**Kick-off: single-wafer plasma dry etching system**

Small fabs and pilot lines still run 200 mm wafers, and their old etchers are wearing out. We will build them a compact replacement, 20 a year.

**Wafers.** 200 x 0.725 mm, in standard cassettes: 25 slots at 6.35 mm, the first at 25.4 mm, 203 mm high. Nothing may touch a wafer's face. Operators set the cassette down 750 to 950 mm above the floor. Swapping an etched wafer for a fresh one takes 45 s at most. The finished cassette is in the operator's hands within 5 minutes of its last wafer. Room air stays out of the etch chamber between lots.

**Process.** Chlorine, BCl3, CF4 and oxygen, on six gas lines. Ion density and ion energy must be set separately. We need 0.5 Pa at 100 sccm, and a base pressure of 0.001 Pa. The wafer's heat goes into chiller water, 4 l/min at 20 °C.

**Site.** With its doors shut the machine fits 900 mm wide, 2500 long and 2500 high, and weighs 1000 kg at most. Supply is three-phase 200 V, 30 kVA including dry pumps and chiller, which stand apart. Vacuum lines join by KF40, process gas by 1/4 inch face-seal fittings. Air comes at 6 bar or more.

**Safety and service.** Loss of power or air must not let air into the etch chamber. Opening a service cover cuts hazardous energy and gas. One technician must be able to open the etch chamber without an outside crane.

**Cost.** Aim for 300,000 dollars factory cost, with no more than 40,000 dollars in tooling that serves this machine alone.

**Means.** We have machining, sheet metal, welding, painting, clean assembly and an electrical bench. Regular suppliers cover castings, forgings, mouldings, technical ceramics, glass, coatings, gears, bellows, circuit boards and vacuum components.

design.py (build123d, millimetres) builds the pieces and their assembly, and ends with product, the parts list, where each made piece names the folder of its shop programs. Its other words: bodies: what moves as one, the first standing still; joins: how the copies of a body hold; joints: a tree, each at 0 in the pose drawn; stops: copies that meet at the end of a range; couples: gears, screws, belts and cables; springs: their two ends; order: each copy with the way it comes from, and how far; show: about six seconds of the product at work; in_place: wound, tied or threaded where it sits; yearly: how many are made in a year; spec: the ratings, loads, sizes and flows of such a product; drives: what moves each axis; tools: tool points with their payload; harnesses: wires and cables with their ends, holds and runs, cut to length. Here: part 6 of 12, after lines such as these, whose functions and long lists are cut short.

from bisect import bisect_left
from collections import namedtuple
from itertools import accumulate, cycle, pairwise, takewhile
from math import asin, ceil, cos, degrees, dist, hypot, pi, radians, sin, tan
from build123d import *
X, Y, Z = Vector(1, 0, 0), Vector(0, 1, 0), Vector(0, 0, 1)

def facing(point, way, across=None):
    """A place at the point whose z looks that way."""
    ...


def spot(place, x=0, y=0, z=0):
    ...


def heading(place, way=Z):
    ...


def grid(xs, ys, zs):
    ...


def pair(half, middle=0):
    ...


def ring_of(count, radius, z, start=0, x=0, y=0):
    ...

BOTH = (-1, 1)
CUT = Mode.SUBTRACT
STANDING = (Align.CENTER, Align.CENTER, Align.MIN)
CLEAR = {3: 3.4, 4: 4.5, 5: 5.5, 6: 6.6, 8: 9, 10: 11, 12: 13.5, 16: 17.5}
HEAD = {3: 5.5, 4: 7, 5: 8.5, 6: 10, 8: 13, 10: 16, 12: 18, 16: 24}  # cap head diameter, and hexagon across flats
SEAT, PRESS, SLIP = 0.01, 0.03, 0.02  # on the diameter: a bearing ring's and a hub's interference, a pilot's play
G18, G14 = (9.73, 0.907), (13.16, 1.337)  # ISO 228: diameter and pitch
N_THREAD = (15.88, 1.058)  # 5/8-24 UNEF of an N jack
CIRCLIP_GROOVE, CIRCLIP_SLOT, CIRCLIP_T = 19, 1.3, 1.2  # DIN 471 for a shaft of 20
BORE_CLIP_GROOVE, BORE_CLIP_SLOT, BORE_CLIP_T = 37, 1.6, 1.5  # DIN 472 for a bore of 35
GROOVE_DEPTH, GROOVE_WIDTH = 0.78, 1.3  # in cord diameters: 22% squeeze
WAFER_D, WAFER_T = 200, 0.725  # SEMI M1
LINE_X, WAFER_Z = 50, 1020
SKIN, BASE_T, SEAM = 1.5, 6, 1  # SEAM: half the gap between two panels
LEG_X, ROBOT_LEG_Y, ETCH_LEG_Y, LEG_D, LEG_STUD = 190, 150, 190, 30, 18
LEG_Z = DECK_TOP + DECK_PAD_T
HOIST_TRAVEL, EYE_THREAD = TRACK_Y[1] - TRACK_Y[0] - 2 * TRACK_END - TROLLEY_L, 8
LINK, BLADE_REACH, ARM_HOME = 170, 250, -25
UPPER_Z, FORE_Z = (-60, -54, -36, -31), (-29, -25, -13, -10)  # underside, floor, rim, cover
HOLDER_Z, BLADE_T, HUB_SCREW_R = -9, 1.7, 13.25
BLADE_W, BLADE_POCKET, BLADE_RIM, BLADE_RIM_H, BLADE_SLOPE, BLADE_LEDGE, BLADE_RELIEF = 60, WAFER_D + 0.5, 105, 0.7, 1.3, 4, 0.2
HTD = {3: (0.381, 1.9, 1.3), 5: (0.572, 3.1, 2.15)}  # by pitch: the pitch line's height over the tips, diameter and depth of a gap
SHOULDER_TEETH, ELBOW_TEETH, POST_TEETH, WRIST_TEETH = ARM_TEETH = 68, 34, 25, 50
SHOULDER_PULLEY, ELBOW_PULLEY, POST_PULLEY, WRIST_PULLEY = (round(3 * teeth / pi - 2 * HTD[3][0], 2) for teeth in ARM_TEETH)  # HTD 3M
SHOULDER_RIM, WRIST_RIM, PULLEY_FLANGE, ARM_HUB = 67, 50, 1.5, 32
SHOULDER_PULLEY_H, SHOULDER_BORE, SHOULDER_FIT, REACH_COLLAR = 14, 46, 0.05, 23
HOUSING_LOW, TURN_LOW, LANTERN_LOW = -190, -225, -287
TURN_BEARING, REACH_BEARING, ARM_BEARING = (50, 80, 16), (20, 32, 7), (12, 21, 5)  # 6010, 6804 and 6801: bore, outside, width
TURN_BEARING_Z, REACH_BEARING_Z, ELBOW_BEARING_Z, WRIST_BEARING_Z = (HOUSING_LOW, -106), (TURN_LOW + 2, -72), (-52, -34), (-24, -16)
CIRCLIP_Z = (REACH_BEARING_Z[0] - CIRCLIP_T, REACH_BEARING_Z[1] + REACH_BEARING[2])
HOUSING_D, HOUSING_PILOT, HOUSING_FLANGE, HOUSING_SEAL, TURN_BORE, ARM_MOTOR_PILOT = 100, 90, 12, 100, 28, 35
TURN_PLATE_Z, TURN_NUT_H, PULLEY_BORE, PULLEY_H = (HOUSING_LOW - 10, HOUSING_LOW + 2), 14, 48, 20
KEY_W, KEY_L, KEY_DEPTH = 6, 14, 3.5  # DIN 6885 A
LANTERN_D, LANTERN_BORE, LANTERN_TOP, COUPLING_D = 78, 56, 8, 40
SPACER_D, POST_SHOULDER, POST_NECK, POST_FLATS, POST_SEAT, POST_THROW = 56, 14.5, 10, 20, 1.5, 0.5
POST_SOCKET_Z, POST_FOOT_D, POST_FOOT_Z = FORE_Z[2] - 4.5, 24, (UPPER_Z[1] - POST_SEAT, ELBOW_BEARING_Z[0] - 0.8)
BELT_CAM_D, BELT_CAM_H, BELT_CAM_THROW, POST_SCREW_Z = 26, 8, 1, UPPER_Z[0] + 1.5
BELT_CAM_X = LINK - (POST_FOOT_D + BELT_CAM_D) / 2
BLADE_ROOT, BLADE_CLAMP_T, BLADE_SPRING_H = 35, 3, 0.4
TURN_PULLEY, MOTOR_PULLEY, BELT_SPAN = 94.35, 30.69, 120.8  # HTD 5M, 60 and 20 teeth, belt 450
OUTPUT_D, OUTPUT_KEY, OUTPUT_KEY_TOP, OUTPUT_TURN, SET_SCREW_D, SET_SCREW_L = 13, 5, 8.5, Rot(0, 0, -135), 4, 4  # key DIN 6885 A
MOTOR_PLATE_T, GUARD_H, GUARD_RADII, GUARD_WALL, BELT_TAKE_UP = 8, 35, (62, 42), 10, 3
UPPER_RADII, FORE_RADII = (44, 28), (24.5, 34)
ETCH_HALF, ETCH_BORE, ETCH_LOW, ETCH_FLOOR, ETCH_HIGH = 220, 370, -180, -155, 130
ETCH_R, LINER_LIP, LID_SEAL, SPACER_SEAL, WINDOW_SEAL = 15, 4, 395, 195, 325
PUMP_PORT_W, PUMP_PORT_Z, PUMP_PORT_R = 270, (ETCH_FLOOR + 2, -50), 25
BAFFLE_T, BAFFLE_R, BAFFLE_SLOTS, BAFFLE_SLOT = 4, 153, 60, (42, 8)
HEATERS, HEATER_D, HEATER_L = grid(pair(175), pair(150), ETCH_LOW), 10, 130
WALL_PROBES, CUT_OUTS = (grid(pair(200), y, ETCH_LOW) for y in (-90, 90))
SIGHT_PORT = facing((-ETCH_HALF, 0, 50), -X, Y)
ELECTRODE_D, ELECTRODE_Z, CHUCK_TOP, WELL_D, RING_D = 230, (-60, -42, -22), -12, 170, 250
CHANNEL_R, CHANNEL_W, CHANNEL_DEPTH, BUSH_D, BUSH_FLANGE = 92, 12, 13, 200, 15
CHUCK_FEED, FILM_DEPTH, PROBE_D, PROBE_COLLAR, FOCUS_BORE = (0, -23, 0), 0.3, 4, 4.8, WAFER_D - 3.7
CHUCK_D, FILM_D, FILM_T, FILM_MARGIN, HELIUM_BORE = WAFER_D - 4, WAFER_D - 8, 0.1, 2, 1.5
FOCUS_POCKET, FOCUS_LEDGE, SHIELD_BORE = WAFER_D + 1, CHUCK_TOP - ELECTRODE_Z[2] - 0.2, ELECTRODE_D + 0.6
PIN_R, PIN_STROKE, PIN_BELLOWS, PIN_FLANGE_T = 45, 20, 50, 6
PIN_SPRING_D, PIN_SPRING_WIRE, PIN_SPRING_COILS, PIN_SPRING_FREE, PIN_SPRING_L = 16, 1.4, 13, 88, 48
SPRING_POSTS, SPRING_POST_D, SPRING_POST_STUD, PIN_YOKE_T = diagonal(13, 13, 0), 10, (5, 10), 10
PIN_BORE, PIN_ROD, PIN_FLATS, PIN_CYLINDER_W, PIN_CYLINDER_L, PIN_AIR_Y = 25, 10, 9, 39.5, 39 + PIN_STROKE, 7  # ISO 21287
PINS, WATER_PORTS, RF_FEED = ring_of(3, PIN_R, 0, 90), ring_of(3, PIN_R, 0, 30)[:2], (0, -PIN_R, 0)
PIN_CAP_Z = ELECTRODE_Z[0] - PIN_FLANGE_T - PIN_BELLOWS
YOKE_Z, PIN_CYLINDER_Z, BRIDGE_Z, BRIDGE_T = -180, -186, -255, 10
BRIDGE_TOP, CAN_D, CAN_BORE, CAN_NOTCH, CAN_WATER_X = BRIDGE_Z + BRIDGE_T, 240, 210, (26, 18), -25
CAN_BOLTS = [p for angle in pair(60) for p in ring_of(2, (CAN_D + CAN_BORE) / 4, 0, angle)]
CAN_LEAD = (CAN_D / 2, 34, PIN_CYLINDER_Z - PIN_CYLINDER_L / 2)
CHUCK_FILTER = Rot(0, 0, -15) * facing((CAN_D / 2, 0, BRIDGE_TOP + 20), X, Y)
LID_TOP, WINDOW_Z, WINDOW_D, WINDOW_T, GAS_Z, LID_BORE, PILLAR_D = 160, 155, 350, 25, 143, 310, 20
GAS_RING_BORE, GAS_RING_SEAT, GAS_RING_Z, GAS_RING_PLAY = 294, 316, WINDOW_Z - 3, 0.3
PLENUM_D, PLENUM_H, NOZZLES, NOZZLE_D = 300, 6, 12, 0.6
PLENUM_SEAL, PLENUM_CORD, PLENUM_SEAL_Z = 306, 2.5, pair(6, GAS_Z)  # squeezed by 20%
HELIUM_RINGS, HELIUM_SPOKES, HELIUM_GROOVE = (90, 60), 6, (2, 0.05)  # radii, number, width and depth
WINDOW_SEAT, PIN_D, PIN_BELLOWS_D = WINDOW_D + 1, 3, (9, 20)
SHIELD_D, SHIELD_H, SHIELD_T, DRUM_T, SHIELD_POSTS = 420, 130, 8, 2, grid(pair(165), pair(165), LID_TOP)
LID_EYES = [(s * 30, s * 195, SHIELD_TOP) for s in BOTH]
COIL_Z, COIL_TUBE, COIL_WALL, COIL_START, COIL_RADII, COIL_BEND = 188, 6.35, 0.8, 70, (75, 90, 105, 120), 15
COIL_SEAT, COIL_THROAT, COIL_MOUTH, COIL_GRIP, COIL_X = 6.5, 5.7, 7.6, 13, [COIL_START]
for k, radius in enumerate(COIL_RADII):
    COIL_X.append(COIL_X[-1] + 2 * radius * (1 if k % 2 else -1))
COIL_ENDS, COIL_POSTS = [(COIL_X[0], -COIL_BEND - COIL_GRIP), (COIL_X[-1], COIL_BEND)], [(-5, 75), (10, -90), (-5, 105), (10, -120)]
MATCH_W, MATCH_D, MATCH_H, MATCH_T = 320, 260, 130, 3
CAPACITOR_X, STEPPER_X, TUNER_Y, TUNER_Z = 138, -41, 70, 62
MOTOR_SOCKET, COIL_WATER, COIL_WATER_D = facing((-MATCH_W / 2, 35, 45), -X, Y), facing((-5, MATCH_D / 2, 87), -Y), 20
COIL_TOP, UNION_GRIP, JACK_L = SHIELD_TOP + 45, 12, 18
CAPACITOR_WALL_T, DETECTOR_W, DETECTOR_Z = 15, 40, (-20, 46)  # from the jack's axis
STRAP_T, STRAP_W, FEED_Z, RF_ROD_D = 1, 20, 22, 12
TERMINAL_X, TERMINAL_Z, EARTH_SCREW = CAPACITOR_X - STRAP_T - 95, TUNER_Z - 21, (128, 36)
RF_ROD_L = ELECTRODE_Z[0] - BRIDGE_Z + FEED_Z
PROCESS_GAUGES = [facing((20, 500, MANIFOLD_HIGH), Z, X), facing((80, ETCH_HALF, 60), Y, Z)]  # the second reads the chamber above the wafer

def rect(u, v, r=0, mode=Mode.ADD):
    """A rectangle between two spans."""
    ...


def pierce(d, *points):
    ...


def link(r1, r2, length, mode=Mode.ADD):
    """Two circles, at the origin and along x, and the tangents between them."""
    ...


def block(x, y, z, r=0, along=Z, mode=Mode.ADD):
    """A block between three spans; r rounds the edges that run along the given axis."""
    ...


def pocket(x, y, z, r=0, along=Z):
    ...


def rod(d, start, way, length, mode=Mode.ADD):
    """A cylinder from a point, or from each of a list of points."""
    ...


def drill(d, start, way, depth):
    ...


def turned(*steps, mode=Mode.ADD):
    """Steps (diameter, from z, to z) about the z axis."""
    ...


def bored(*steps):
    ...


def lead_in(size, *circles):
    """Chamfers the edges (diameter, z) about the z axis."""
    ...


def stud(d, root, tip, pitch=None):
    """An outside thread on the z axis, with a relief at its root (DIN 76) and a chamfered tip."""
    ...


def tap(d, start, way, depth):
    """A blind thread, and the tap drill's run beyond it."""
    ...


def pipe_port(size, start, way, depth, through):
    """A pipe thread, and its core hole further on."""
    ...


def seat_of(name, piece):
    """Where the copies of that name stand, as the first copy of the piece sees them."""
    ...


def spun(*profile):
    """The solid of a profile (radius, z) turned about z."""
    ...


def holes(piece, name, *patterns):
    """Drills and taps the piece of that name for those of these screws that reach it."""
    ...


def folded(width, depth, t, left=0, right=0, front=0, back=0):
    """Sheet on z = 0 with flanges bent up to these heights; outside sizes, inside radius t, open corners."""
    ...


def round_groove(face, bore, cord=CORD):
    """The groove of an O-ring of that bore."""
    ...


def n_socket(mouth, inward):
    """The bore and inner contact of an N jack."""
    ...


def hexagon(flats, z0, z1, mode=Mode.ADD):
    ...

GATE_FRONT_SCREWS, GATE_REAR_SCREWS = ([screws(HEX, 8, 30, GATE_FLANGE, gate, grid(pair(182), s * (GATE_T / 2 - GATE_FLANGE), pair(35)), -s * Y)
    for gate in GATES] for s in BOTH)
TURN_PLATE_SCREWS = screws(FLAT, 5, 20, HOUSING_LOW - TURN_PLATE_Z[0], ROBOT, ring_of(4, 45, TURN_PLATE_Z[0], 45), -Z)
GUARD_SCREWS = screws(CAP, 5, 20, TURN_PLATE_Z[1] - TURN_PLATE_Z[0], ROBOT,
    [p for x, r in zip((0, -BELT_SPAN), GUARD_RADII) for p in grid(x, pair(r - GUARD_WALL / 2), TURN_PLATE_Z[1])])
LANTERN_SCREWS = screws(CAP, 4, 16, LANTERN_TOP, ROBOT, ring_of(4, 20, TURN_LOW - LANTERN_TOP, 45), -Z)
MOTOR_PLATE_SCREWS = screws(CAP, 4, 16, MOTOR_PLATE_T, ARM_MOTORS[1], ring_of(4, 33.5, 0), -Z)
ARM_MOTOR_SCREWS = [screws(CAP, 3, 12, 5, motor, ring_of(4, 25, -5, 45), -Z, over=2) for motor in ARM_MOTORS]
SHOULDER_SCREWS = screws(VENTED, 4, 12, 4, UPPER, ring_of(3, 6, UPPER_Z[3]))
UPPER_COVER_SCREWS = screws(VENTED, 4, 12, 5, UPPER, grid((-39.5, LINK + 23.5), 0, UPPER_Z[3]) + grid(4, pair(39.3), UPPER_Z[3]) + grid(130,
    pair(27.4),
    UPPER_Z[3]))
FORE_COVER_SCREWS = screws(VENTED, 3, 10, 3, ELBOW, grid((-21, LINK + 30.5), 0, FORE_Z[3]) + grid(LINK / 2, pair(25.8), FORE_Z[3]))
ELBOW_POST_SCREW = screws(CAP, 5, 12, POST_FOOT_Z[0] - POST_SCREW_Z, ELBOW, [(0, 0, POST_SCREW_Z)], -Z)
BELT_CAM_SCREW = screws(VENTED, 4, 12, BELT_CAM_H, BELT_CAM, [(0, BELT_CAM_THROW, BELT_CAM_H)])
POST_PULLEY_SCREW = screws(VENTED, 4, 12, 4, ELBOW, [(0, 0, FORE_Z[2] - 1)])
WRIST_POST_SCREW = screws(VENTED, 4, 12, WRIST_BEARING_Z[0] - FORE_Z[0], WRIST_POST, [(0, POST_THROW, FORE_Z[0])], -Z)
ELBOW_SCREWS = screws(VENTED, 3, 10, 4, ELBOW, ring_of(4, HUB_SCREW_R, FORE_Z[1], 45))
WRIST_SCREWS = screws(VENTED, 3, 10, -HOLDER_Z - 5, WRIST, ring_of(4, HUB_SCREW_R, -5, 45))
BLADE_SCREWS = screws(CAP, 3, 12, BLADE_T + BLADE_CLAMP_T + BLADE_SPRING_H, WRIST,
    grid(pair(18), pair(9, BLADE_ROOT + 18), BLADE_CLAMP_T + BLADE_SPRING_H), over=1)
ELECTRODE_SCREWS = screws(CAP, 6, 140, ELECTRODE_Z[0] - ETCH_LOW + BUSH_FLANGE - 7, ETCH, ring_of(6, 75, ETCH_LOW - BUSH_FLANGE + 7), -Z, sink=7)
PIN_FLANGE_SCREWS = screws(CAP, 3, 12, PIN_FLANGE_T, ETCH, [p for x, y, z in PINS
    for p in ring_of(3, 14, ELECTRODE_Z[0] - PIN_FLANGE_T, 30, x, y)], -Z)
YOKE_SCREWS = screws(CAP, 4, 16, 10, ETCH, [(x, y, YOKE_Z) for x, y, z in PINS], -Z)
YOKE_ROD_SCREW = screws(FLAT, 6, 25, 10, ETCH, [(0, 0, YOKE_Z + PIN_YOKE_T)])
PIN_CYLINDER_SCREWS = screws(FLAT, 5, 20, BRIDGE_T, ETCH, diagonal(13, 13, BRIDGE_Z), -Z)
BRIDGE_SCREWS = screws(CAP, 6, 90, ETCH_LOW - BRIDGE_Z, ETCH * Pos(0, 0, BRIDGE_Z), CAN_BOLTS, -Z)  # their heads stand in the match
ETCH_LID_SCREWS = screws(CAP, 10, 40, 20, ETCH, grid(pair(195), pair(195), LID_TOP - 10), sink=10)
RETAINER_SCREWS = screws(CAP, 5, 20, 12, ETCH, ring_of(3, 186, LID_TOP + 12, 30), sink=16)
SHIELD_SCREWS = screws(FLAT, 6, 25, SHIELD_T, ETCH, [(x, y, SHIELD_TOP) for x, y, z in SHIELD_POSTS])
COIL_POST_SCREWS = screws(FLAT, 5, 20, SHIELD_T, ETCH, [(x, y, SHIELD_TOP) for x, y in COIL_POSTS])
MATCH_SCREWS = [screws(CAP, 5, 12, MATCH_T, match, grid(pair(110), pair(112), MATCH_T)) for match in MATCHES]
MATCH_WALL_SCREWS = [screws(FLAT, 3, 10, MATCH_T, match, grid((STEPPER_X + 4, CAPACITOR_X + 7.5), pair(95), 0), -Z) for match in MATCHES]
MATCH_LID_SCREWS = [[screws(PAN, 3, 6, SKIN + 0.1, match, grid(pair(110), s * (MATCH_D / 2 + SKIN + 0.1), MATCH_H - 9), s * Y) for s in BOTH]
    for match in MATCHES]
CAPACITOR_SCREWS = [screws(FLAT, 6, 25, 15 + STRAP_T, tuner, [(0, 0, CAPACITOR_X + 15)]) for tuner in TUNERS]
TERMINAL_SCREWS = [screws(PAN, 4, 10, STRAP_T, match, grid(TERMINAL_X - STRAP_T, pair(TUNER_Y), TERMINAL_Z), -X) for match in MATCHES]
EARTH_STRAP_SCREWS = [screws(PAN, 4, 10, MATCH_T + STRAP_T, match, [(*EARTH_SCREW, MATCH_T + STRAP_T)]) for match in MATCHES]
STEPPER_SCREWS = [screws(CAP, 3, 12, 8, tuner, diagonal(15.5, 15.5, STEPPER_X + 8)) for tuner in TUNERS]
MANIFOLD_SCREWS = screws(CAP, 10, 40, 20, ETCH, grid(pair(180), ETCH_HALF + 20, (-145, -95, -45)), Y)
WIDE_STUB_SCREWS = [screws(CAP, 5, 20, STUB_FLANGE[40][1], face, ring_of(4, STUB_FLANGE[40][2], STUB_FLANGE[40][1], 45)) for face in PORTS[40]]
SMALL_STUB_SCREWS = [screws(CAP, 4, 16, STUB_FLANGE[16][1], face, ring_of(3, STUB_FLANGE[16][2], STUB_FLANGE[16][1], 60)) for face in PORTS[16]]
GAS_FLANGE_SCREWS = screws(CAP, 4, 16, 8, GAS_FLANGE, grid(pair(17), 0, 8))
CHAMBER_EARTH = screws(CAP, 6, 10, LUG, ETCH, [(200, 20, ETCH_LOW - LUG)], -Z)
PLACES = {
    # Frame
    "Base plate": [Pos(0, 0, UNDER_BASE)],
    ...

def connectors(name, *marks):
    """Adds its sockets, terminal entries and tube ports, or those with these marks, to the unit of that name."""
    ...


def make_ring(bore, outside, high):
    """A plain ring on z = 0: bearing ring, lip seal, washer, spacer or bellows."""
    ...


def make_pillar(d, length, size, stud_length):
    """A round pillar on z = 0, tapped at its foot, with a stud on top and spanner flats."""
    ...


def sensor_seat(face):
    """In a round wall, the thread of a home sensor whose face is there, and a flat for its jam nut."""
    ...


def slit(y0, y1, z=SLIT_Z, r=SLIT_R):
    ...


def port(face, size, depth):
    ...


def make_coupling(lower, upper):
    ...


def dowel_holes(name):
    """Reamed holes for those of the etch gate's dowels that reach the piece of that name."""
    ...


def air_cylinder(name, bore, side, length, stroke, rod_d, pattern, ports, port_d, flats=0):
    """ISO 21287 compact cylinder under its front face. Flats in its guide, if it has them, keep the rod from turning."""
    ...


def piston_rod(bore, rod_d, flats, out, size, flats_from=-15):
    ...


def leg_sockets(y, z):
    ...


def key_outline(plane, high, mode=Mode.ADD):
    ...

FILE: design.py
def make_turn_nut():
    with BuildPart() as nut:
        turned((70, 0, TURN_NUT_H - 1), (59, 0, TURN_NUT_H))
        bored((TURN_BEARING[0], 0, TURN_NUT_H))  # M50 x 1.5
        with PolarLocations(35, 4):
            Box(5, 6, TURN_NUT_H, align=STANDING, mode=CUT)
    return nut.part


def make_pulley_key():
    with BuildPart() as key:
        key_outline(Plane.XY, KEY_W)
    return key.part


def tooth_gaps(pitch, teeth, outside, low, high):
    """The round gaps of an HTD pulley; blind ones end in the drill's point."""
    d, depth = HTD[pitch][1:]
    gap = spun((0, low), (d / 2, low), (d / 2, high), (0, high + 0.3 * d))
    with PolarLocations((outside + d) / 2 - depth, teeth, 180 / teeth):
        add(gap, mode=CUT)


def make_shoulder_pulley():
    high = SHOULDER_PULLEY_H
    with BuildPart() as pulley:
        turned((SHOULDER_PULLEY, 0, high), (SHOULDER_RIM, 0, PULLEY_FLANGE), (SHOULDER_RIM, high - PULLEY_FLANGE, high))
        bored((SHOULDER_BORE, 0, high))
        lead_in(0.5, (SHOULDER_BORE, 0))
        tooth_gaps(3, SHOULDER_TEETH, SHOULDER_PULLEY, 0, high)
    return pulley.part


def make_reach_shaft():
    """Each inner ring lies between the collar and a circlip."""
    journal, low, top = REACH_BEARING[0], LANTERN_LOW + 31, UPPER_Z[2] + 1
    grooves = (REACH_BEARING_Z[0] - CIRCLIP_SLOT, CIRCLIP_Z[1])
    with BuildPart() as shaft:
        turned((14, low, grooves[0]), (journal + SEAT, grooves[0] - 3, grooves[1]),
            (REACH_COLLAR, REACH_BEARING_Z[0] + REACH_BEARING[2], REACH_BEARING_Z[1]),
            (journal - SLIP, grooves[1], top))
        add([Pos(0, 0, z) * make_ring(CIRCLIP_GROOVE, REACH_COLLAR, CIRCLIP_SLOT) for z in grooves], mode=CUT)
        lead_in(0.4, (14, low), (journal, grooves[0] - 3), (journal, top))
        holes(shaft, "Reach shaft", SHOULDER_SCREWS)
    return shaft.part


def make_circlip():
    inner = CIRCLIP_GROOVE / 2
    with BuildPart() as ring:
        with BuildSketch():
            with Locations((0, 0.5)):
                Circle(inner + 2.1)
            rect(pair(5.8), (-inner - 4, 0))
            Circle(inner + 4, mode=Mode.INTERSECT)
            Circle(inner, mode=CUT)
            rect(pair(1.8), (-inner - 4, 0), mode=CUT)
            pierce(2, *grid(pair(3.8), -inner - 1.4, 0))
        extrude(amount=CIRCLIP_T)
    return ring.part


def make_seal_circlip():
    """It holds the reach seal against the 66 N with which the air pushes it up."""
    outer = BORE_CLIP_GROOVE / 2
    with BuildPart() as ring:
        with BuildSketch():
            Circle(outer)
            pierce(BORE_CLIP_GROOVE - 5.4, (0, -0.7))
            rect(pair(8), (-outer, 5.4 - outer))
            Circle(outer, mode=Mode.INTERSECT)
            rect(pair(3.5), (-outer, 0), mode=CUT)
            pierce(2.5, *grid(pair(5.7), 3.2 - outer, 0))
        extrude(amount=BORE_CLIP_T)
    return ring.part


def make_turn_plate():
    """It clamps the lower bearing. The guard slides in its slots, with the motor, to tension the belt."""
    thick, home = TURN_PLATE_Z[1] - TURN_PLATE_Z[0], PLACES["Turn plate"][0].inverse()
    with BuildPart() as plate:
        with BuildSketch():
            link(*[r + 1 for r in GUARD_RADII], BELT_SPAN)
            with Locations(*[tuple(spot(home * place))[:2] for place in GUARD_SCREWS.places]):
                SlotCenterToCenter(BELT_TAKE_UP, CLEAR[5], mode=CUT)
        extrude(amount=thick)
        bored((73, 0, thick), (HOUSING_D + 0.2, HOUSING_LOW - TURN_PLATE_Z[0], thick))
        holes(plate, "Turn plate", TURN_PLATE_SCREWS)
    return plate.part


def make_belt_guard():
    with BuildPart() as guard:
        tray(GUARD_RADII, GUARD_WALL, BELT_SPAN, (0, MOTOR_PLATE_T, GUARD_H))
        bored((LANTERN_D + BELT_TAKE_UP + 1, 0, MOTOR_PLATE_T))
        drill(ARM_MOTOR_PILOT, (BELT_SPAN, 0, 0), Z, MOTOR_PLATE_T)
        for screw in seat_of("Set screw", "Belt guard"):
            drill(6, screw.position, heading(screw), GUARD_RADII[1])  # for its key
        holes(guard, "Belt guard", GUARD_SCREWS, ARM_MOTOR_SCREWS[0])
    return guard.part


def make_turn_pulley():
    high = HOUSING_LOW - TURN_NUT_H - TURN_LOW
    with BuildPart() as pulley:
        turned((TURN_PULLEY, 0, PULLEY_H), (62, 0, high))
        tooth_gaps(5, 60, TURN_PULLEY, 0, PULLEY_H)
        bored((PULLEY_BORE, 0, high))
        pocket((0, PULLEY_BORE / 2 + 2.8), pair(KEY_W / 2), (0, high))
    return pulley.part


def output_keyway(high):
    pocket(pair(OUTPUT_KEY / 2), (-OUTPUT_KEY_TOP - 0.3, 0), (0, high))


def make_motor_pulley():
    with BuildPart() as pulley:
        turned((MOTOR_PULLEY, 0, PULLEY_H))
        tooth_gaps(5, 20, MOTOR_PULLEY, 0, PULLEY_H)
        turned((36, 0, PULLEY_FLANGE), (36, PULLEY_H - PULLEY_FLANGE, PULLEY_H))
        bored((OUTPUT_D, 0, PULLEY_H))
        output_keyway(PULLEY_H)
        drill(SET_SCREW_D, (0, 0, PULLEY_H / 2), -Y, MOTOR_PULLEY)
    return pulley.part


def make_set_screw():
    with BuildPart() as screw:
        turned((SET_SCREW_D, -SET_SCREW_L, 0))
        hexagon(SET_SCREW_D / 2, -1.5, 0, CUT)
    return screw.part


def make_arm_motor_output():
    with BuildPart() as shaft:
        turned((OUTPUT_D, -20, 26))
        block(pair(OUTPUT_KEY / 2), (-OUTPUT_KEY_TOP, 0), (8, 24), 2.4, Y)
    return shaft.part


def make_reach_coupling():
    with BuildPart() as coupling:
        add(make_coupling(OUTPUT_D, 14))
        output_keyway(14)
    return coupling.part


def make_belt(d1, d2, span, thick, width):
    with BuildPart() as belt:
        with BuildSketch():
            link(d1 / 2 + thick, d2 / 2 + thick, span)
            link(d1 / 2, d2 / 2, span, CUT)
        extrude(amount=width)
    return belt.part


def make_lantern():
    """Its spigot centres in the turn shaft and holds the lower reach bearing; its face clamps the pulley."""
    high, pilot = TURN_LOW - LANTERN_LOW, REACH_BEARING[1] - 2 * SLIP
    top = REACH_BEARING_Z[0] - LANTERN_LOW
    coupling = seat_of("Reach coupling", "Lantern")[0]
    with BuildPart() as lantern:
        turned((LANTERN_D, 0, high), (pilot, high, top))
        bored((LANTERN_BORE, 0, high - LANTERN_TOP), (TURN_BORE, 0, top))
        lead_in(0.5, (LANTERN_D, 0), (LANTERN_D, high), (LANTERN_BORE, 0), (pilot, top))
        drill(10, [spot(coupling, z=z) for z in (6, 39)], heading(coupling * Rot(0, 0, 25), X), LANTERN_D)  # for the coupling's screws
        sensor_seat(seat_of("Home sensor", "Lantern")[2].position)
        holes(lantern, "Lantern", LANTERN_SCREWS, MOTOR_PLATE_SCREWS)
    return lantern.part


def make_motor_plate():
    top, pilot = MOTOR_PLATE_T + 1.5, LANTERN_BORE - 2 * SLIP
    with BuildPart() as plate:
        turned((LANTERN_D, 0, MOTOR_PLATE_T), (pilot, 0, top))
        bored((ARM_MOTOR_PILOT, 0, top))
        lead_in(0.5, (LANTERN_D, 0), (LANTERN_D, MOTOR_PLATE_T), (pilot, top), (ARM_MOTOR_PILOT, 0))
        holes(plate, "Motor plate", MOTOR_PLATE_SCREWS, ARM_MOTOR_SCREWS[1])
    return plate.part


def make_arm_motor():
    with BuildPart() as motor:
        block(pair(21), pair(21), (-5, 0), 2)
        turned((ARM_MOTOR_PILOT - SLIP, 0, 4), (42, -76, 0), (36, -158, -136))
        block(pair(20), pair(20), (-136, -76), 12)
        block(pair(11), (15, 43), (-136, -114), 2)
        connectors("Arm motor")
        bored((OUTPUT_D + 0.06, -20, 4))
        holes(motor, "Arm motor", ARM_MOTOR_SCREWS[0])
    return motor.part


def tray(radii, wall, span, levels):
    with BuildSketch(Plane.XY.offset(levels[0])) as outside:
        link(*radii, span)
    extrude(outside.sketch, levels[2] - levels[0])
    with BuildSketch(Plane.XY.offset(levels[1])) as inside:
        link(radii[0] - wall, radii[1] - wall, span)
    extrude(inside.sketch, levels[2] - levels[1], mode=CUT)


def arm_cover(radii, levels):
    with BuildSketch(Plane.XY.offset(levels[2])) as outline:
        link(*radii, LINK)
        pierce(ARM_HUB + 2, (LINK, 0))
    extrude(outline.sketch, levels[3] - levels[2])


def make_upper_arm():
    """The cam pushes the elbow post along its seat to tension the belt. The post's screw is then tightened through the chamber's floor."""
    with BuildPart() as arm:
        tray(UPPER_RADII, 9, LINK, UPPER_Z)
        bored((SHOULDER_RIM + 1, *UPPER_Z[:2]))
        pocket(pair(14, LINK), pair(POST_FLATS / 2), (UPPER_Z[1] - POST_SEAT, UPPER_Z[1]), 5)
        drill(BELT_CAM_D + 4 * BELT_CAM_THROW, (BELT_CAM_X, 0, UPPER_Z[1]), -Z, POST_SEAT)
        for width, top in ((CLEAR[5], UPPER_Z[1]), (HEAD[5] + 1, POST_SCREW_Z)):
            with BuildSketch(Plane.XY.offset(UPPER_Z[0])), Locations((LINK, 0)):
                SlotCenterToCenter(2 * BELT_CAM_THROW, width)
            extrude(amount=top - UPPER_Z[0], mode=CUT)
        holes(arm, "Upper arm", UPPER_COVER_SCREWS, BELT_CAM_SCREW)
    return arm.part


def make_belt_cam():
    """A self-locking eccentric. It is turned about its screw by its flats, from above."""
    with BuildPart() as cam:
        turned((14, 0, BELT_CAM_H))
        block(pair(6), pair(BELT_CAM_D), (0, BELT_CAM_H), mode=Mode.INTERSECT)
        turned((BELT_CAM_D, 0, POST_FOOT_Z[1] - POST_FOOT_Z[0]))
        holes(cam, "Belt cam", BELT_CAM_SCREW)
    return cam.part


def make_upper_arm_cover():
    with BuildPart() as cover:
        arm_cover(UPPER_RADII, UPPER_Z)
        bored((REACH_BEARING[0], UPPER_Z[2], UPPER_Z[2] + 1))  # centres on the reach shaft
        holes(cover, "Upper arm cover", UPPER_COVER_SCREWS, SHOULDER_SCREWS)
    return cover.part


def make_elbow_post():
    foot, neck, top = POST_FOOT_Z, FORE_Z[0] - 0.3, POST_SOCKET_Z - 0.5
    with BuildPart() as post:
        turned((POST_FOOT_D, *foot), (POST_SHOULDER, foot[0], ELBOW_BEARING_Z[0]), (ARM_BEARING[0] + SEAT, foot[0], neck), (POST_NECK + 2 * SEAT, neck, top))
        lead_in(0.4, (ARM_BEARING[0], neck), (POST_NECK, top))
        block(pair(POST_FOOT_D / 2), pair(POST_FLATS / 2 - SLIP), (foot[0], top), mode=Mode.INTERSECT)
        bored((2.5, foot[0], top))  # vent
        holes(post, "Elbow post", ELBOW_POST_SCREW, POST_PULLEY_SCREW)
    return post.part


def hub_bores(seats, top):
    """Seats for two bearings, back to back on a web."""
    seat = ARM_BEARING[1] - SEAT
    bored((seat, seats[0], seats[0] + ARM_BEARING[2]), (19, seats[0], top), (seat, seats[1], top))
    lead_in(0.3, (seat, seats[0]), (seat, top))


def make_elbow_spacer():
    """It carries the force of press and screw from one inner ring to the other, past the balls.
    It is ground to the gap that the rings leave on their web under 20 N, which is then their preload."""
    return make_ring(ARM_BEARING[0] + 0.1, POST_SHOULDER, ELBOW_BEARING_Z[1] - ELBOW_BEARING_Z[0] - ARM_BEARING[2])


def make_elbow_pulley():
    with BuildPart() as pulley:
        turned((ELBOW_PULLEY, ELBOW_BEARING_Z[0], FORE_Z[0]))
        hub_bores(ELBOW_BEARING_Z, FORE_Z[0])
        tooth_gaps(3, ELBOW_TEETH, ELBOW_PULLEY, ELBOW_BEARING_Z[0], UPPER_Z[2] - 3)  # they end under the screws
        holes(pulley, "Elbow pulley", ELBOW_SCREWS)
    return pulley.part


def make_post_pulley():
    """Pressed on the post, and screwed down on the solid stack of inner rings and spacer."""
    top = FORE_Z[2] - 1
    with BuildPart() as pulley:
        turned((POST_SHOULDER, FORE_Z[0], top), (POST_PULLEY, FORE_Z[1] + 1, top))
        bored((POST_NECK, FORE_Z[0], POST_SOCKET_Z))
        lead_in(0.4, (POST_NECK, FORE_Z[0]))
        tooth_gaps(3, POST_TEETH, POST_PULLEY, FORE_Z[1] + 1, top)
        holes(pulley, "Post pulley", POST_PULLEY_SCREW)
    return pulley.part


def make_forearm():
    with BuildPart() as arm:
        tray(FORE_RADII, 7, LINK, FORE_Z)
        rod(POST_SHOULDER, (LINK, 0, FORE_Z[1]), Z, WRIST_BEARING_Z[0] - FORE_Z[1])
        bored((18, *FORE_Z[:2]))
        holes(arm, "Forearm", FORE_COVER_SCREWS, ELBOW_SCREWS, WRIST_POST_SCREW)
    return arm.part


def make_forearm_cover():
    with BuildPart() as cover:
        arm_cover(FORE_RADII, FORE_Z)
        holes(cover, "Forearm cover", FORE_COVER_SCREWS)
    return cover.part


def make_wrist_post():
    """Its thread lies off centre: turned by the slot before it is screwed tight, it tensions the belt."""
    low, head = WRIST_BEARING_Z[0], WRIST_BEARING_Z[1] + ARM_BEARING[2]
    with BuildPart() as post:
        turned((ARM_BEARING[0] + SEAT, low, head), (POST_SHOULDER, head, head + 1.5))
        lead_in(0.4, (ARM_BEARING[0], low))
        pocket(pair(POST_SHOULDER), pair(1), (head + 0.7, head + 1.5))
        holes(post, "Wrist post", WRIST_POST_SCREW)
    return post.part


def make_wrist_pulley():
    low, high = WRIST_BEARING_Z[0], FORE_Z[2] - 1
    with BuildPart() as pulley:
        turned((WRIST_PULLEY, low, high), (WRIST_RIM, low, low + PULLEY_FLANGE), (WRIST_RIM, high - PULLEY_FLANGE, high), (ARM_HUB, low, HOLDER_Z))
        hub_bores(WRIST_BEARING_Z, HOLDER_Z)
        tooth_gaps(3, WRIST_TEETH, WRIST_PULLEY, low, high)
        holes(pulley, "Wrist pulley", WRIST_SCREWS)
    return pulley.part


def make_blade_holder():
    with BuildPart() as holder:
        block(pair(26), (-20, 70), (HOLDER_Z, 0), 8)
        pocket(pair(26), (BLADE_ROOT, 70), (-BLADE_T, 0))  # the step squares the blade
        bored((2 * HUB_SCREW_R + 8.5, -5, 0))
        holes(holder, "Blade holder", WRIST_SCREWS, BLADE_SCREWS)
    return holder.part


def make_blade():
    """The wafer rests by its edge on two ledges. Sloped rims catch it 1.5 off its place and centre it within 0.25."""
    seat = BLADE_POCKET / 2
    with BuildPart() as blade:
        block(pair(BLADE_W / 2), (BLADE_ROOT, BLADE_REACH), (-BLADE_T, 0), 8)
        with Locations((0, BLADE_REACH)):
            add(spun((0, -BLADE_T), (BLADE_RIM, -BLADE_T), (BLADE_RIM, BLADE_RIM_H), (seat + BLADE_SLOPE, BLADE_RIM_H), (seat, 0), (0, 0)))  # wafer pocket 200
        for side in BOTH:
            pocket((side * BLADE_W / 2, side * WAFER_D), (0, 2 * BLADE_REACH), pair(BLADE_T))
        drill(WAFER_D - 2 * BLADE_LEDGE, (0, BLADE_REACH, 0), -Z, BLADE_RELIEF)
        pocket(pair(7), (BLADE_REACH + PIN_R - 12, BLADE_REACH + WAFER_D), pair(BLADE_T), 6)  # passes the far lift pin
        holes(blade, "Blade", BLADE_SCREWS)
    return blade.part


def make_blade_spring():
    return spun((4, 0), (4, 0.3), (1.6, BLADE_SPRING_H), (1.6, BLADE_SPRING_H - 0.3))


def make_blade_clamp():
    with BuildPart() as pad:
        block(pair(25), (BLADE_ROOT + 2, BLADE_ROOT + 34), (0, BLADE_CLAMP_T), 6)
        holes(pad, "Blade clamp", BLADE_SCREWS)
    return pad.part


# ---- Etch chamber and electrode ----
def make_etch_chamber():
    with BuildPart() as chamber:
        block(pair(ETCH_HALF), pair(ETCH_HALF), (ETCH_LOW, ETCH_HIGH), ETCH_R)
        bored((ETCH_BORE, ETCH_FLOOR, ETCH_HIGH), (ETCH_BORE + 2 * LINER_LIP, ETCH_HIGH - LINER_LIP, ETCH_HIGH), (WELL_D, ETCH_LOW, 0))
        slit(-ETCH_HALF, 0)
        pocket(pair(PUMP_PORT_W / 2), (0, ETCH_HALF), PUMP_PORT_Z, PUMP_PORT_R, Y)
        port(SIGHT_PORT, 40, 40)
        round_groove(Pos(0, 0, ETCH_HIGH), LID_SEAL)
        round_groove(Pos(0, 0, ETCH_FLOOR), SPACER_SEAL)
        leg_sockets(ETCH_LEG_Y, ETCH_LOW)
        port(PROCESS_GAUGES[1], 16, 65)
        dowel_holes("Etch chamber")
        pipe_port(G14, HEATERS, Z, 12, 16)
        drill(HEATER_D, HEATERS, Z, HEATER_L + 3)
        tap(6, WALL_PROBES, Z, 12)
        tap(4, CUT_OUTS, Z, 8)
        holes(chamber, "Etch chamber", GATE_REAR_SCREWS[1], MANIFOLD_SCREWS, WIDE_STUB_SCREWS[3], SMALL_STUB_SCREWS[3], BRIDGE_SCREWS, CHAMBER_EARTH,
            ETCH_LID_SCREWS)  # the lid's threads take eye bolts
    return chamber.part


def make_wall_heater():
    with BuildPart() as heater:
        turned((HEATER_D - 0.05, 0, HEATER_L), (G14[0], 0, 10), (11, -18, 0))
        hexagon(17, -7, 0)
    return heater.part


def make_wall_probe():
    with BuildPart() as probe:
        turned((6, 0, 10), (5, -25, 0))
        hexagon(10, -5, 0)
    return probe.part


def make_wall_cut_out():
    with BuildPart() as thermostat:
        turned((4, 0, 6), (15, -13, 0))
        hexagon(17, -4, 0)
        for side in BOTH:  # tabs 6.3
            block(pair(3.15), pair(0.4, side * 5), (-22, -13))
    return thermostat.part


def make_etch_leg():
    return make_pillar(LEG_D, WAFER_Z + ETCH_LOW - LEG_Z, 10, LEG_STUD)


def make_liner():
    low, lip = PUMP_PORT_Z[1] + 2, ETCH_BORE + 2 * LINER_LIP - 0.5
    with BuildPart() as liner:
        turned((ETCH_BORE - 2, low, ETCH_HIGH), (lip, ETCH_HIGH - LINER_LIP, ETCH_HIGH))
        bored((ETCH_BORE - 10, low + BAFFLE_T, ETCH_HIGH), (RING_D + 4, low, 0))
        slit(-ETCH_HALF, 0)
        port(SIGHT_PORT, 16, 45)
        port(PROCESS_GAUGES[1], 16, 70)
        with BuildSketch(Plane.XY.offset(low)):  # pumping baffle
            with PolarLocations(BAFFLE_R, BAFFLE_SLOTS):
                SlotOverall(*BAFFLE_SLOT)
        extrude(amount=BAFFLE_T, mode=CUT)
    return liner.part


def make_electrode_spacer():
    return make_ring(WELL_D, RING_D, ELECTRODE_Z[0] - ETCH_FLOOR)


def make_electrode_bush():
    top = ELECTRODE_Z[0] - ETCH_LOW - 0.1
    with BuildPart() as bush:
        turned((BUSH_D, -BUSH_FLANGE, 0), (WELL_D - 0.4, 0, top))
        bored((130, -BUSH_FLANGE, top))
        lead_in(1, (WELL_D - 0.4, top), (BUSH_D, -BUSH_FLANGE))
        holes(bush, "Electrode bush", ELECTRODE_SCREWS)
    return bush.part


def make_electrode_cover():
    thick = ELECTRODE_Z[1] - ELECTRODE_Z[0]
    with BuildPart() as cover:
        turned((ELECTRODE_D, 0, thick))
        lead_in(0.5, (ELECTRODE_D, 0))
        round_groove(facing((0, 0, 0), -Z), SPACER_SEAL)
        drill(7, PINS, Z, thick)
        pipe_port(G18, [*WATER_PORTS, (0, 0, 0)], Z, 10, thick)  # water, and helium in the middle
        drill(10, CHUCK_FEED, Z, thick)  # M10
        tap(6, RF_FEED, Z, 12)
        holes(cover, "Electrode cover", ELECTRODE_SCREWS, PIN_FLANGE_SCREWS)
    return cover.part


def make_electrode():
    thick = ELECTRODE_Z[2] - ELECTRODE_Z[1]
    with BuildPart() as electrode:
        turned((ELECTRODE_D, 0, thick))
        with BuildSketch():  # the water runs from one port round the rim to the other
            with BuildLine(mode=Mode.PRIVATE):
                rim = CenterArc((0, 0), CHANNEL_R, 100, 340)
            SlotArc(rim, CHANNEL_W)
            for start, end in zip(WATER_PORTS, (rim @ 1, rim @ 0)):
                SlotCenterPoint((end + start) / 2, end, CHANNEL_W - 1)
        extrude(amount=CHANNEL_DEPTH, dir=Z, mode=CUT)
        drill(7, PINS, Z, thick)
        drill(8, CHUCK_FEED, Z, thick)
        bored((3, 0, thick))
    return electrode.part


def make_tube_fitting():
    with BuildPart() as fitting:
        turned((G18[0], 0, 7), (11.5, -19, 0))
        hexagon(13, -8, 0)
        bored((4, -19, 7), (6, -19, -4))
    return fitting.part


def make_feed_sleeve():
    """It insulates the chuck's contact from the electrode."""
    top = ELECTRODE_Z[2] - ELECTRODE_Z[0] - 0.2
    with BuildPart() as sleeve:
        turned((13, -14, 0), (7.6, 0, top))
        stud(10, 0, 14)
        bored((PROBE_D, -14, 0), (PROBE_COLLAR + 0.2, 0, top))  # the contact is pressed in until its collar seats
        lead_in(0.5, (13, -14))
    return sleeve.part


def make_chuck_contact():
    film = CHUCK_TOP - FILM_DEPTH - FILM_T - ELECTRODE_Z[0]
    with BuildPart() as contact:
        turned((PROBE_D + PRESS, -12, film - 14), (PROBE_COLLAR, 0, 2), (2, -22, film))
    return contact.part


def make_rf_rod():
    return make_pillar(RF_ROD_D, RF_ROD_L, 6, 10)


def make_chuck_film():
    """The buried electrode. It stays back from the rim and from each hole."""
    with BuildPart() as film:
        with BuildSketch():
            Circle(FILM_D / 2)
            pierce(PIN_D + 1 + 2 * FILM_MARGIN, *PINS)
            pierce(HELIUM_BORE + 2 * FILM_MARGIN, (0, 0))
        extrude(amount=FILM_T)
    return film.part


def chuck_disc(thick):
    turned((CHUCK_D, 0, thick))  # wafer chuck 200
    drill(PIN_D + 1, PINS, Z, thick)
    bored((HELIUM_BORE, 0, thick))


def make_chuck():
    thick = CHUCK_TOP - FILM_DEPTH - ELECTRODE_Z[2]
    with BuildPart() as chuck:
        chuck_disc(thick)
        add(Pos(0, 0, thick - FILM_T) * make_chuck_film(), mode=CUT)
        drill(PROBE_D, CHUCK_FEED, Z, thick)  # up to the film
    return chuck.part


def make_chuck_face():
    """The dielectric over the film."""
    wide, deep = HELIUM_GROOVE
    with BuildPart() as face:
        chuck_disc(FILM_DEPTH)
        with BuildSketch(Plane.XY.offset(FILM_DEPTH)) as grooves:  # they spread the helium under the wafer, whose rim seals on the outer land
            for radius in HELIUM_RINGS:
                Circle(radius + wide / 2)
                Circle(radius - wide / 2, mode=CUT)
            with PolarLocations(HELIUM_RINGS[0] / 2, HELIUM_SPOKES):
                Rectangle(HELIUM_RINGS[0], wide)
        extrude(grooves.sketch, deep, dir=-Z, mode=CUT)
    return face.part


def make_shield_ring():
    return make_ring(SHIELD_BORE, RING_D, ELECTRODE_Z[2] - ELECTRODE_Z[0] - 0.2)


def make_focus_ring():
    top = CHUCK_TOP - ELECTRODE_Z[2] + 2
    with BuildPart() as ring:
        turned((RING_D, 0, top))
        bored((FOCUS_BORE, 0, top), (FOCUS_POCKET, FOCUS_LEDGE, top))  # wafer pocket 200
        lead_in(1, (FOCUS_POCKET, top))
    return ring.part


def make_pin_flange():
    with BuildPart() as flange:
        turned((36, -PIN_FLANGE_T, 0))
        bored((6.5, -PIN_FLANGE_T, 0))
        round_groove(Location(), 12, 2)
        holes(flange, "Pin flange", PIN_FLANGE_SCREWS)
    return flange.part


def make_pin_bellows():
    return make_ring(*PIN_BELLOWS_D, PIN_BELLOWS)  # edge welded


def make_pin_stem():
    top = PIN_BELLOWS + PIN_FLANGE_T
    with BuildPart() as stem:
        turned((10, YOKE_Z + PIN_YOKE_T - PIN_CAP_Z, 0), (22, -6, 0), (6, 0, top))
        bored((PIN_D + 0.1, top - 10, top))
        holes(stem, "Pin stem", YOKE_SCREWS)
    return stem.part


def make_lift_pin():
    with BuildPart() as pin:
        turned((PIN_D, 0, CHUCK_TOP - 1 - ELECTRODE_Z[0] + 10))
        fillet(pin.edges().sort_by(Axis.Z)[-1], 1)
    return pin.part


def make_pin_yoke():
    with BuildPart() as yoke:
        with BuildSketch():
            with PolarLocations(PIN_R / 2, 3, 90):
                SlotCenterToCenter(PIN_R, 20)
            SlotCenterPoint((0, 0), SPRING_POSTS[1], 20)
            offset(amount=7)  # out and in again: it rounds the inside corners
            offset(amount=-7)
            pierce(SPRING_POST_D + 1, *SPRING_POSTS)
        extrude(amount=PIN_YOKE_T)
        holes(yoke, "Pin yoke", YOKE_SCREWS, YOKE_ROD_SCREW)
    return yoke.part

def make_pin_spring():
    return make_ring(PIN_SPRING_D - 2 * PIN_SPRING_WIRE, PIN_SPRING_D, PIN_SPRING_L)


def make_spring_post():
    """It stands on the cylinder and passes through the yoke; its spring lies between the yoke and its head."""
    head, seat = PIN_SPRING_D + 2, YOKE_Z + PIN_YOKE_T + PIN_SPRING_L - PIN_CYLINDER_Z
    with BuildPart() as post:
        turned((SPRING_POST_D, 0, seat), (PIN_SPRING_D - 4, seat - PIN_SPRING_L / 2, seat), (head, seat, seat + 4))
        lead_in(0.5, (head, seat + 4))
        stud(SPRING_POST_STUD[0], 0, -SPRING_POST_STUD[1])
        pocket(pair(head), pair(1), (seat + 2.5, seat + 4))
    return post.part


def make_pin_cylinder():
    with BuildPart() as body:
        add(air_cylinder("Pin cylinder", PIN_BORE, PIN_CYLINDER_W, PIN_CYLINDER_L, PIN_STROKE, PIN_ROD, PIN_CYLINDER_SCREWS,
            seat_of("Pin restrictor", "Pin cylinder"), 5, PIN_FLATS))
        tap(SPRING_POST_STUD[0], SPRING_POSTS, -Z, SPRING_POST_STUD[1] + 2)
    return body.part


def make_pin_piston():
    return piston_rod(PIN_BORE, PIN_ROD, PIN_FLATS, PIN_STROKE + 6, 6)


def make_pin_restrictor():
    with BuildPart() as restrictor:
        turned((5, -4, 0), (9, 4, 14))
        hexagon(8, 0, 4)
        rod(5, (0, 0, 9), Y, 10)  # needle
        connectors("Pin restrictor")
    return restrictor.part


def make_cathode_can():
    """It shuts in the RF rod and the electrode's underside, and is the bias current's way back from chamber to match."""
    wide, high = CAN_NOTCH
    with BuildPart() as can:
        add(make_ring(CAN_BORE, CAN_D, ETCH_LOW - BRIDGE_TOP))
        pocket(pair(wide / 2, CAN_WATER_X), (0, CAN_D), (0, high))  # water and helium
        pocket((0, CAN_D), pair(wide / 2, PIN_AIR_Y), (0, high))  # air
        pocket((0, CAN_D), pair(5, CAN_LEAD[1]), (0, CAN_LEAD[2] - BRIDGE_TOP + 4.5))  # the switches' lead
        drill(16, spot(CHUCK_FILTER) - Z * BRIDGE_TOP, -heading(CHUCK_FILTER), 20)  # M16 x 1
        holes(can, "Cathode can", BRIDGE_SCREWS)
    return can.part


def make_chuck_filter():
    """Its choke is 8.5 kilohm at 13.56 MHz: 300 V of bias drive 35 mA, which its capacitor leads into the can."""
    with BuildPart() as unit:
        turned((2, -26, 0), (10, -20, 0), (16, -14, 0), (30, 6, 60))
        hexagon(24, 0, 6)
        connectors("Chuck filter")
    return unit.part


def make_bridge_plate():
    with BuildPart() as plate:
        block(pair(150), pair(125), (0, BRIDGE_T), 10)
        drill(36, RF_FEED, Z, BRIDGE_T)
        holes(plate, "Bridge plate", BRIDGE_SCREWS, PIN_CYLINDER_SCREWS, MATCH_SCREWS[1], EARTH_STRAP_SCREWS[1])
    return plate.part


# ---- Source and matches ----
def make_etch_lid():
    with BuildPart() as lid:
        block(pair(ETCH_HALF), pair(ETCH_HALF), (ETCH_HIGH, LID_TOP), ETCH_R)
        bored((LID_BORE, ETCH_HIGH, LID_TOP), (GAS_RING_SEAT, GAS_RING_Z, LID_TOP), (WINDOW_SEAT, WINDOW_Z, LID_TOP))
        lead_in(1, (LID_BORE, GAS_RING_Z))
        round_groove(Pos(0, 0, WINDOW_Z), WINDOW_SEAL)
        drill(6, (-ETCH_HALF, 0, GAS_Z), X, 70)  # gas inlet
        tap(6, SHIELD_POSTS, -Z, 14)
        holes(lid, "Etch lid", ETCH_LID_SCREWS, RETAINER_SCREWS, GAS_FLANGE_SCREWS)
    return lid.part


def make_gas_ring():
    """It hangs in the lid under the window, centred by two O-rings that seal its groove above and below.
    The gas fills the groove, and enters evenly through the nozzles, none of which faces the inlet."""
    top = WINDOW_Z - GAS_RING_PLAY
    with BuildPart() as ring:
        turned((LID_BORE - GAS_RING_PLAY, ETCH_HIGH, top), (GAS_RING_SEAT - 1, GAS_RING_Z, top))
        bored((GAS_RING_BORE, ETCH_HIGH, top))
        with BuildSketch(Plane.XZ) as plenum:
            rect((PLENUM_D / 2, LID_BORE / 2), pair(PLENUM_H / 2, GAS_Z))
            for z in PLENUM_SEAL_Z:
                rect((PLENUM_SEAL / 2, LID_BORE / 2), pair(GROOVE_WIDTH * PLENUM_CORD / 2, z))
        revolve(plenum.sketch.faces(), Axis.Z, mode=CUT)
        lead_in(1, (LID_BORE - GAS_RING_PLAY, ETCH_HIGH), (GAS_RING_BORE, ETCH_HIGH), (GAS_RING_BORE, top))
        for way in ring_of(NOZZLES, 1, 0, 180 / NOZZLES):
            drill(NOZZLE_D, Z * GAS_Z, way, LID_BORE / 2)
    return ring.part


def make_window():
    with BuildPart() as window:
        turned((WINDOW_D, 0, WINDOW_T))  # alumina: 1 bar bends it to about 5 MPa
    return window.part


def make_window_retainer():
    """The air holds the window down. When the chamber is vented it rises 0.2 to the lip, and its O-ring keeps 18% of squeeze."""
    with BuildPart() as ring:
        turned((396, 0, 28))
        bored((WINDOW_SEAT, 0, WINDOW_Z + WINDOW_T + 0.2 - LID_TOP), (WINDOW_D - 16, 0, 28))
        holes(ring, "Window retainer", RETAINER_SCREWS)
    return ring.part


def make_shield_drum():
    return make_ring(SHIELD_D - 2 * DRUM_T, SHIELD_D, SHIELD_H)


def make_shield_pillar():
    return make_pillar(PILLAR_D, SHIELD_H, 6, 12)


def make_shield_top():
    with BuildPart() as plate:
        with BuildSketch():
            RectangleRounded(SHIELD_D + 10, SHIELD_D + 10, 80)
            pierce(30, *COIL_ENDS)
        extrude(amount=SHIELD_T)
        drill(EYE_THREAD, [(x, y, 0) for x, y, z in LID_EYES], Z, SHIELD_T)
        holes(plate, "Shield top", SHIELD_SCREWS, COIL_POST_SCREWS, MATCH_SCREWS[0], EARTH_STRAP_SCREWS[0])
    return plate.part


def bent_tube(way, d, wall):
    with BuildSketch(Plane(way @ 0, z_dir=way % 0)) as section:
        Circle(d / 2)
        Circle(d / 2 - wall, mode=CUT)
    sweep(section.sketch, way)


def pipe(way, d, wall):
    with BuildPart() as tubing:
        bent_tube(way, d, wall)
    return tubing.part


def coil_way():
    """From the outer leg inward, in half turns, to a straight for the bender's clamp and the inner leg."""
    high, (inner, outer) = COIL_TOP - COIL_Z, COIL_ENDS
    with BuildLine() as way:
        Line((*outer, high), (*outer, COIL_BEND))
        TangentArc((*outer, COIL_BEND), (COIL_X[-1], 0, 0), tangent=-Z)
        for a, b in zip(COIL_X[:0:-1], COIL_X[-2::-1]):
            ThreePointArc((a, 0), ((a + b) / 2, (b - a) / 2), (b, 0))
        Line((COIL_START, 0), (COIL_START, -COIL_GRIP))
        TangentArc((COIL_START, -COIL_GRIP, 0), (*inner, COIL_BEND), tangent=-Y)
        Line((*inner, COIL_BEND), (*inner, high))
    return way.wire()


def make_coil():
    return pipe(coil_way(), COIL_TUBE, COIL_WALL)


def make_coil_post():
    with BuildPart() as post:
        turned((16, 12, LID_TOP + SHIELD_H - COIL_Z), (10, -5, 12))
        drill(COIL_SEAT, (-8, 0, 0), X, 16)
        pocket(pair(8), pair(COIL_THROAT / 2), (-5, 0))  # the tube snaps through this throat
        with BuildSketch(Plane.YZ):  # lead-in
            Polygon((-COIL_MOUTH / 2, -5), (COIL_MOUTH / 2, -5), (0, COIL_MOUTH / 2 - 5), align=None)
        extrude(amount=8, both=True, mode=CUT)
        holes(post, "Coil post", COIL_POST_SCREWS)
    return post.part


def make_match_box():
    with BuildPart() as box:
        add(folded(MATCH_W, MATCH_D, MATCH_T, *[MATCH_H] * 4))
        drill(30, [*[(x, y, 0) for x, y in COIL_ENDS], (0, PIN_R, 0)], Z, MATCH_T)
        drill(12, CAN_BOLTS, Z, MATCH_T)
        drill(16, MOTOR_SOCKET.position, X, MATCH_T)  # M16 x 1
        drill(COIL_WATER_D, COIL_WATER.position, -Y, MATCH_T)  # the bias match breathes through it
        tie_slots("Match box", MATCH_T)
        drill(N_THREAD[0], (MATCH_W / 2, 0, TUNER_Z), -X, MATCH_T)
        holes(box, "Match box", MATCH_SCREWS[0], EARTH_STRAP_SCREWS[0], MATCH_WALL_SCREWS[0], *MATCH_LID_SCREWS[0])
    return box.part


def make_match_lid():
    with BuildPart() as lid:
        add(folded(MATCH_W + 2 * SKIN + 1, MATCH_D + 2 * SKIN + 0.2, SKIN, *[20] * 4))
        holes(lid, "Match lid", *MATCH_LID_SCREWS[0])
    return lid.part


def make_capacitor_wall():
    with BuildPart() as wall:
        block((0, CAPACITOR_WALL_T), pair(104), (0, 92))
        pocket((0, CAPACITOR_WALL_T), pair(DETECTOR_W / 2 + 0.05), (TUNER_Z - MATCH_T + DETECTOR_Z[0], MATCH_H), 9, X)
        holes(wall, "Capacitor wall", MATCH_WALL_SCREWS[0], *CAPACITOR_SCREWS[:2])
    return wall.part


def make_stepper_wall():
    with BuildPart() as wall:
        block((0, 8), pair(104), (0, 92))
        drill(22.1, grid(0, pair(TUNER_Y), TUNER_Z - MATCH_T), X, 8)
        holes(wall, "Stepper wall", MATCH_WALL_SCREWS[0], *STEPPER_SCREWS[:2])
    return wall.part


def make_capacitor():
    with BuildPart() as capacitor:
        turned((55, -20, 0), (50, -70, -20), (55, -95, -70), (30, -115, -95))
        bored((6.06, -115, -95))
        holes(capacitor, "Capacitor", CAPACITOR_SCREWS[0], TERMINAL_SCREWS[0])
    return capacitor.part


def make_rf_jack():
    reach = MATCH_W / 2 - CAPACITOR_X
    with BuildPart() as jack:
        turned((N_THREAD[0], -3.5, JACK_L), (10, 1 - reach, 0), (3, -3 - reach, 0))
        hexagon(19, 0, 4)
        n_socket(Z * JACK_L, -Z)
    return jack.part


def make_rf_detector():
    """The jack's stem runs through its pick-ups. Phase and magnitude tell each stepper which way to turn."""
    with BuildPart() as detector:
        block((0.5, CAPACITOR_WALL_T), pair(DETECTOR_W / 2), DETECTOR_Z, 9, X)
        drill(10.5, (0, 0, 0), X, CAPACITOR_WALL_T)
        connectors("RF detector")
    return detector.part


def make_input_bar():
    with BuildPart() as bar:
        with BuildSketch():
            SlotCenterToCenter(2 * TUNER_Y, STRAP_W)
            pierce(3.2, (0, 0))
        extrude(amount=STRAP_T)
        holes(bar, "Input bar", *CAPACITOR_SCREWS[:2])
    return bar.part


def strap(name, y, z, x, end, bores, *patterns):
    """It comes down from a capacitor's terminal to the level z, runs along under it to x, and turns inward to its end."""
    length = x + STRAP_W / 2 - TERMINAL_X + STRAP_T
    with BuildPart() as band:
        add(Pos(x + STRAP_W / 2 - length / 2, y) * folded(length, STRAP_W, STRAP_T, left=TERMINAL_Z + 5.5 - z))
        block(pair(STRAP_W / 2, x), (end, y), (0, STRAP_T), 4)
        for d, point in bores:
            drill(d, point, Z, STRAP_T)
        holes(band, name, TERMINAL_SCREWS[0], *patterns)
    return band.part
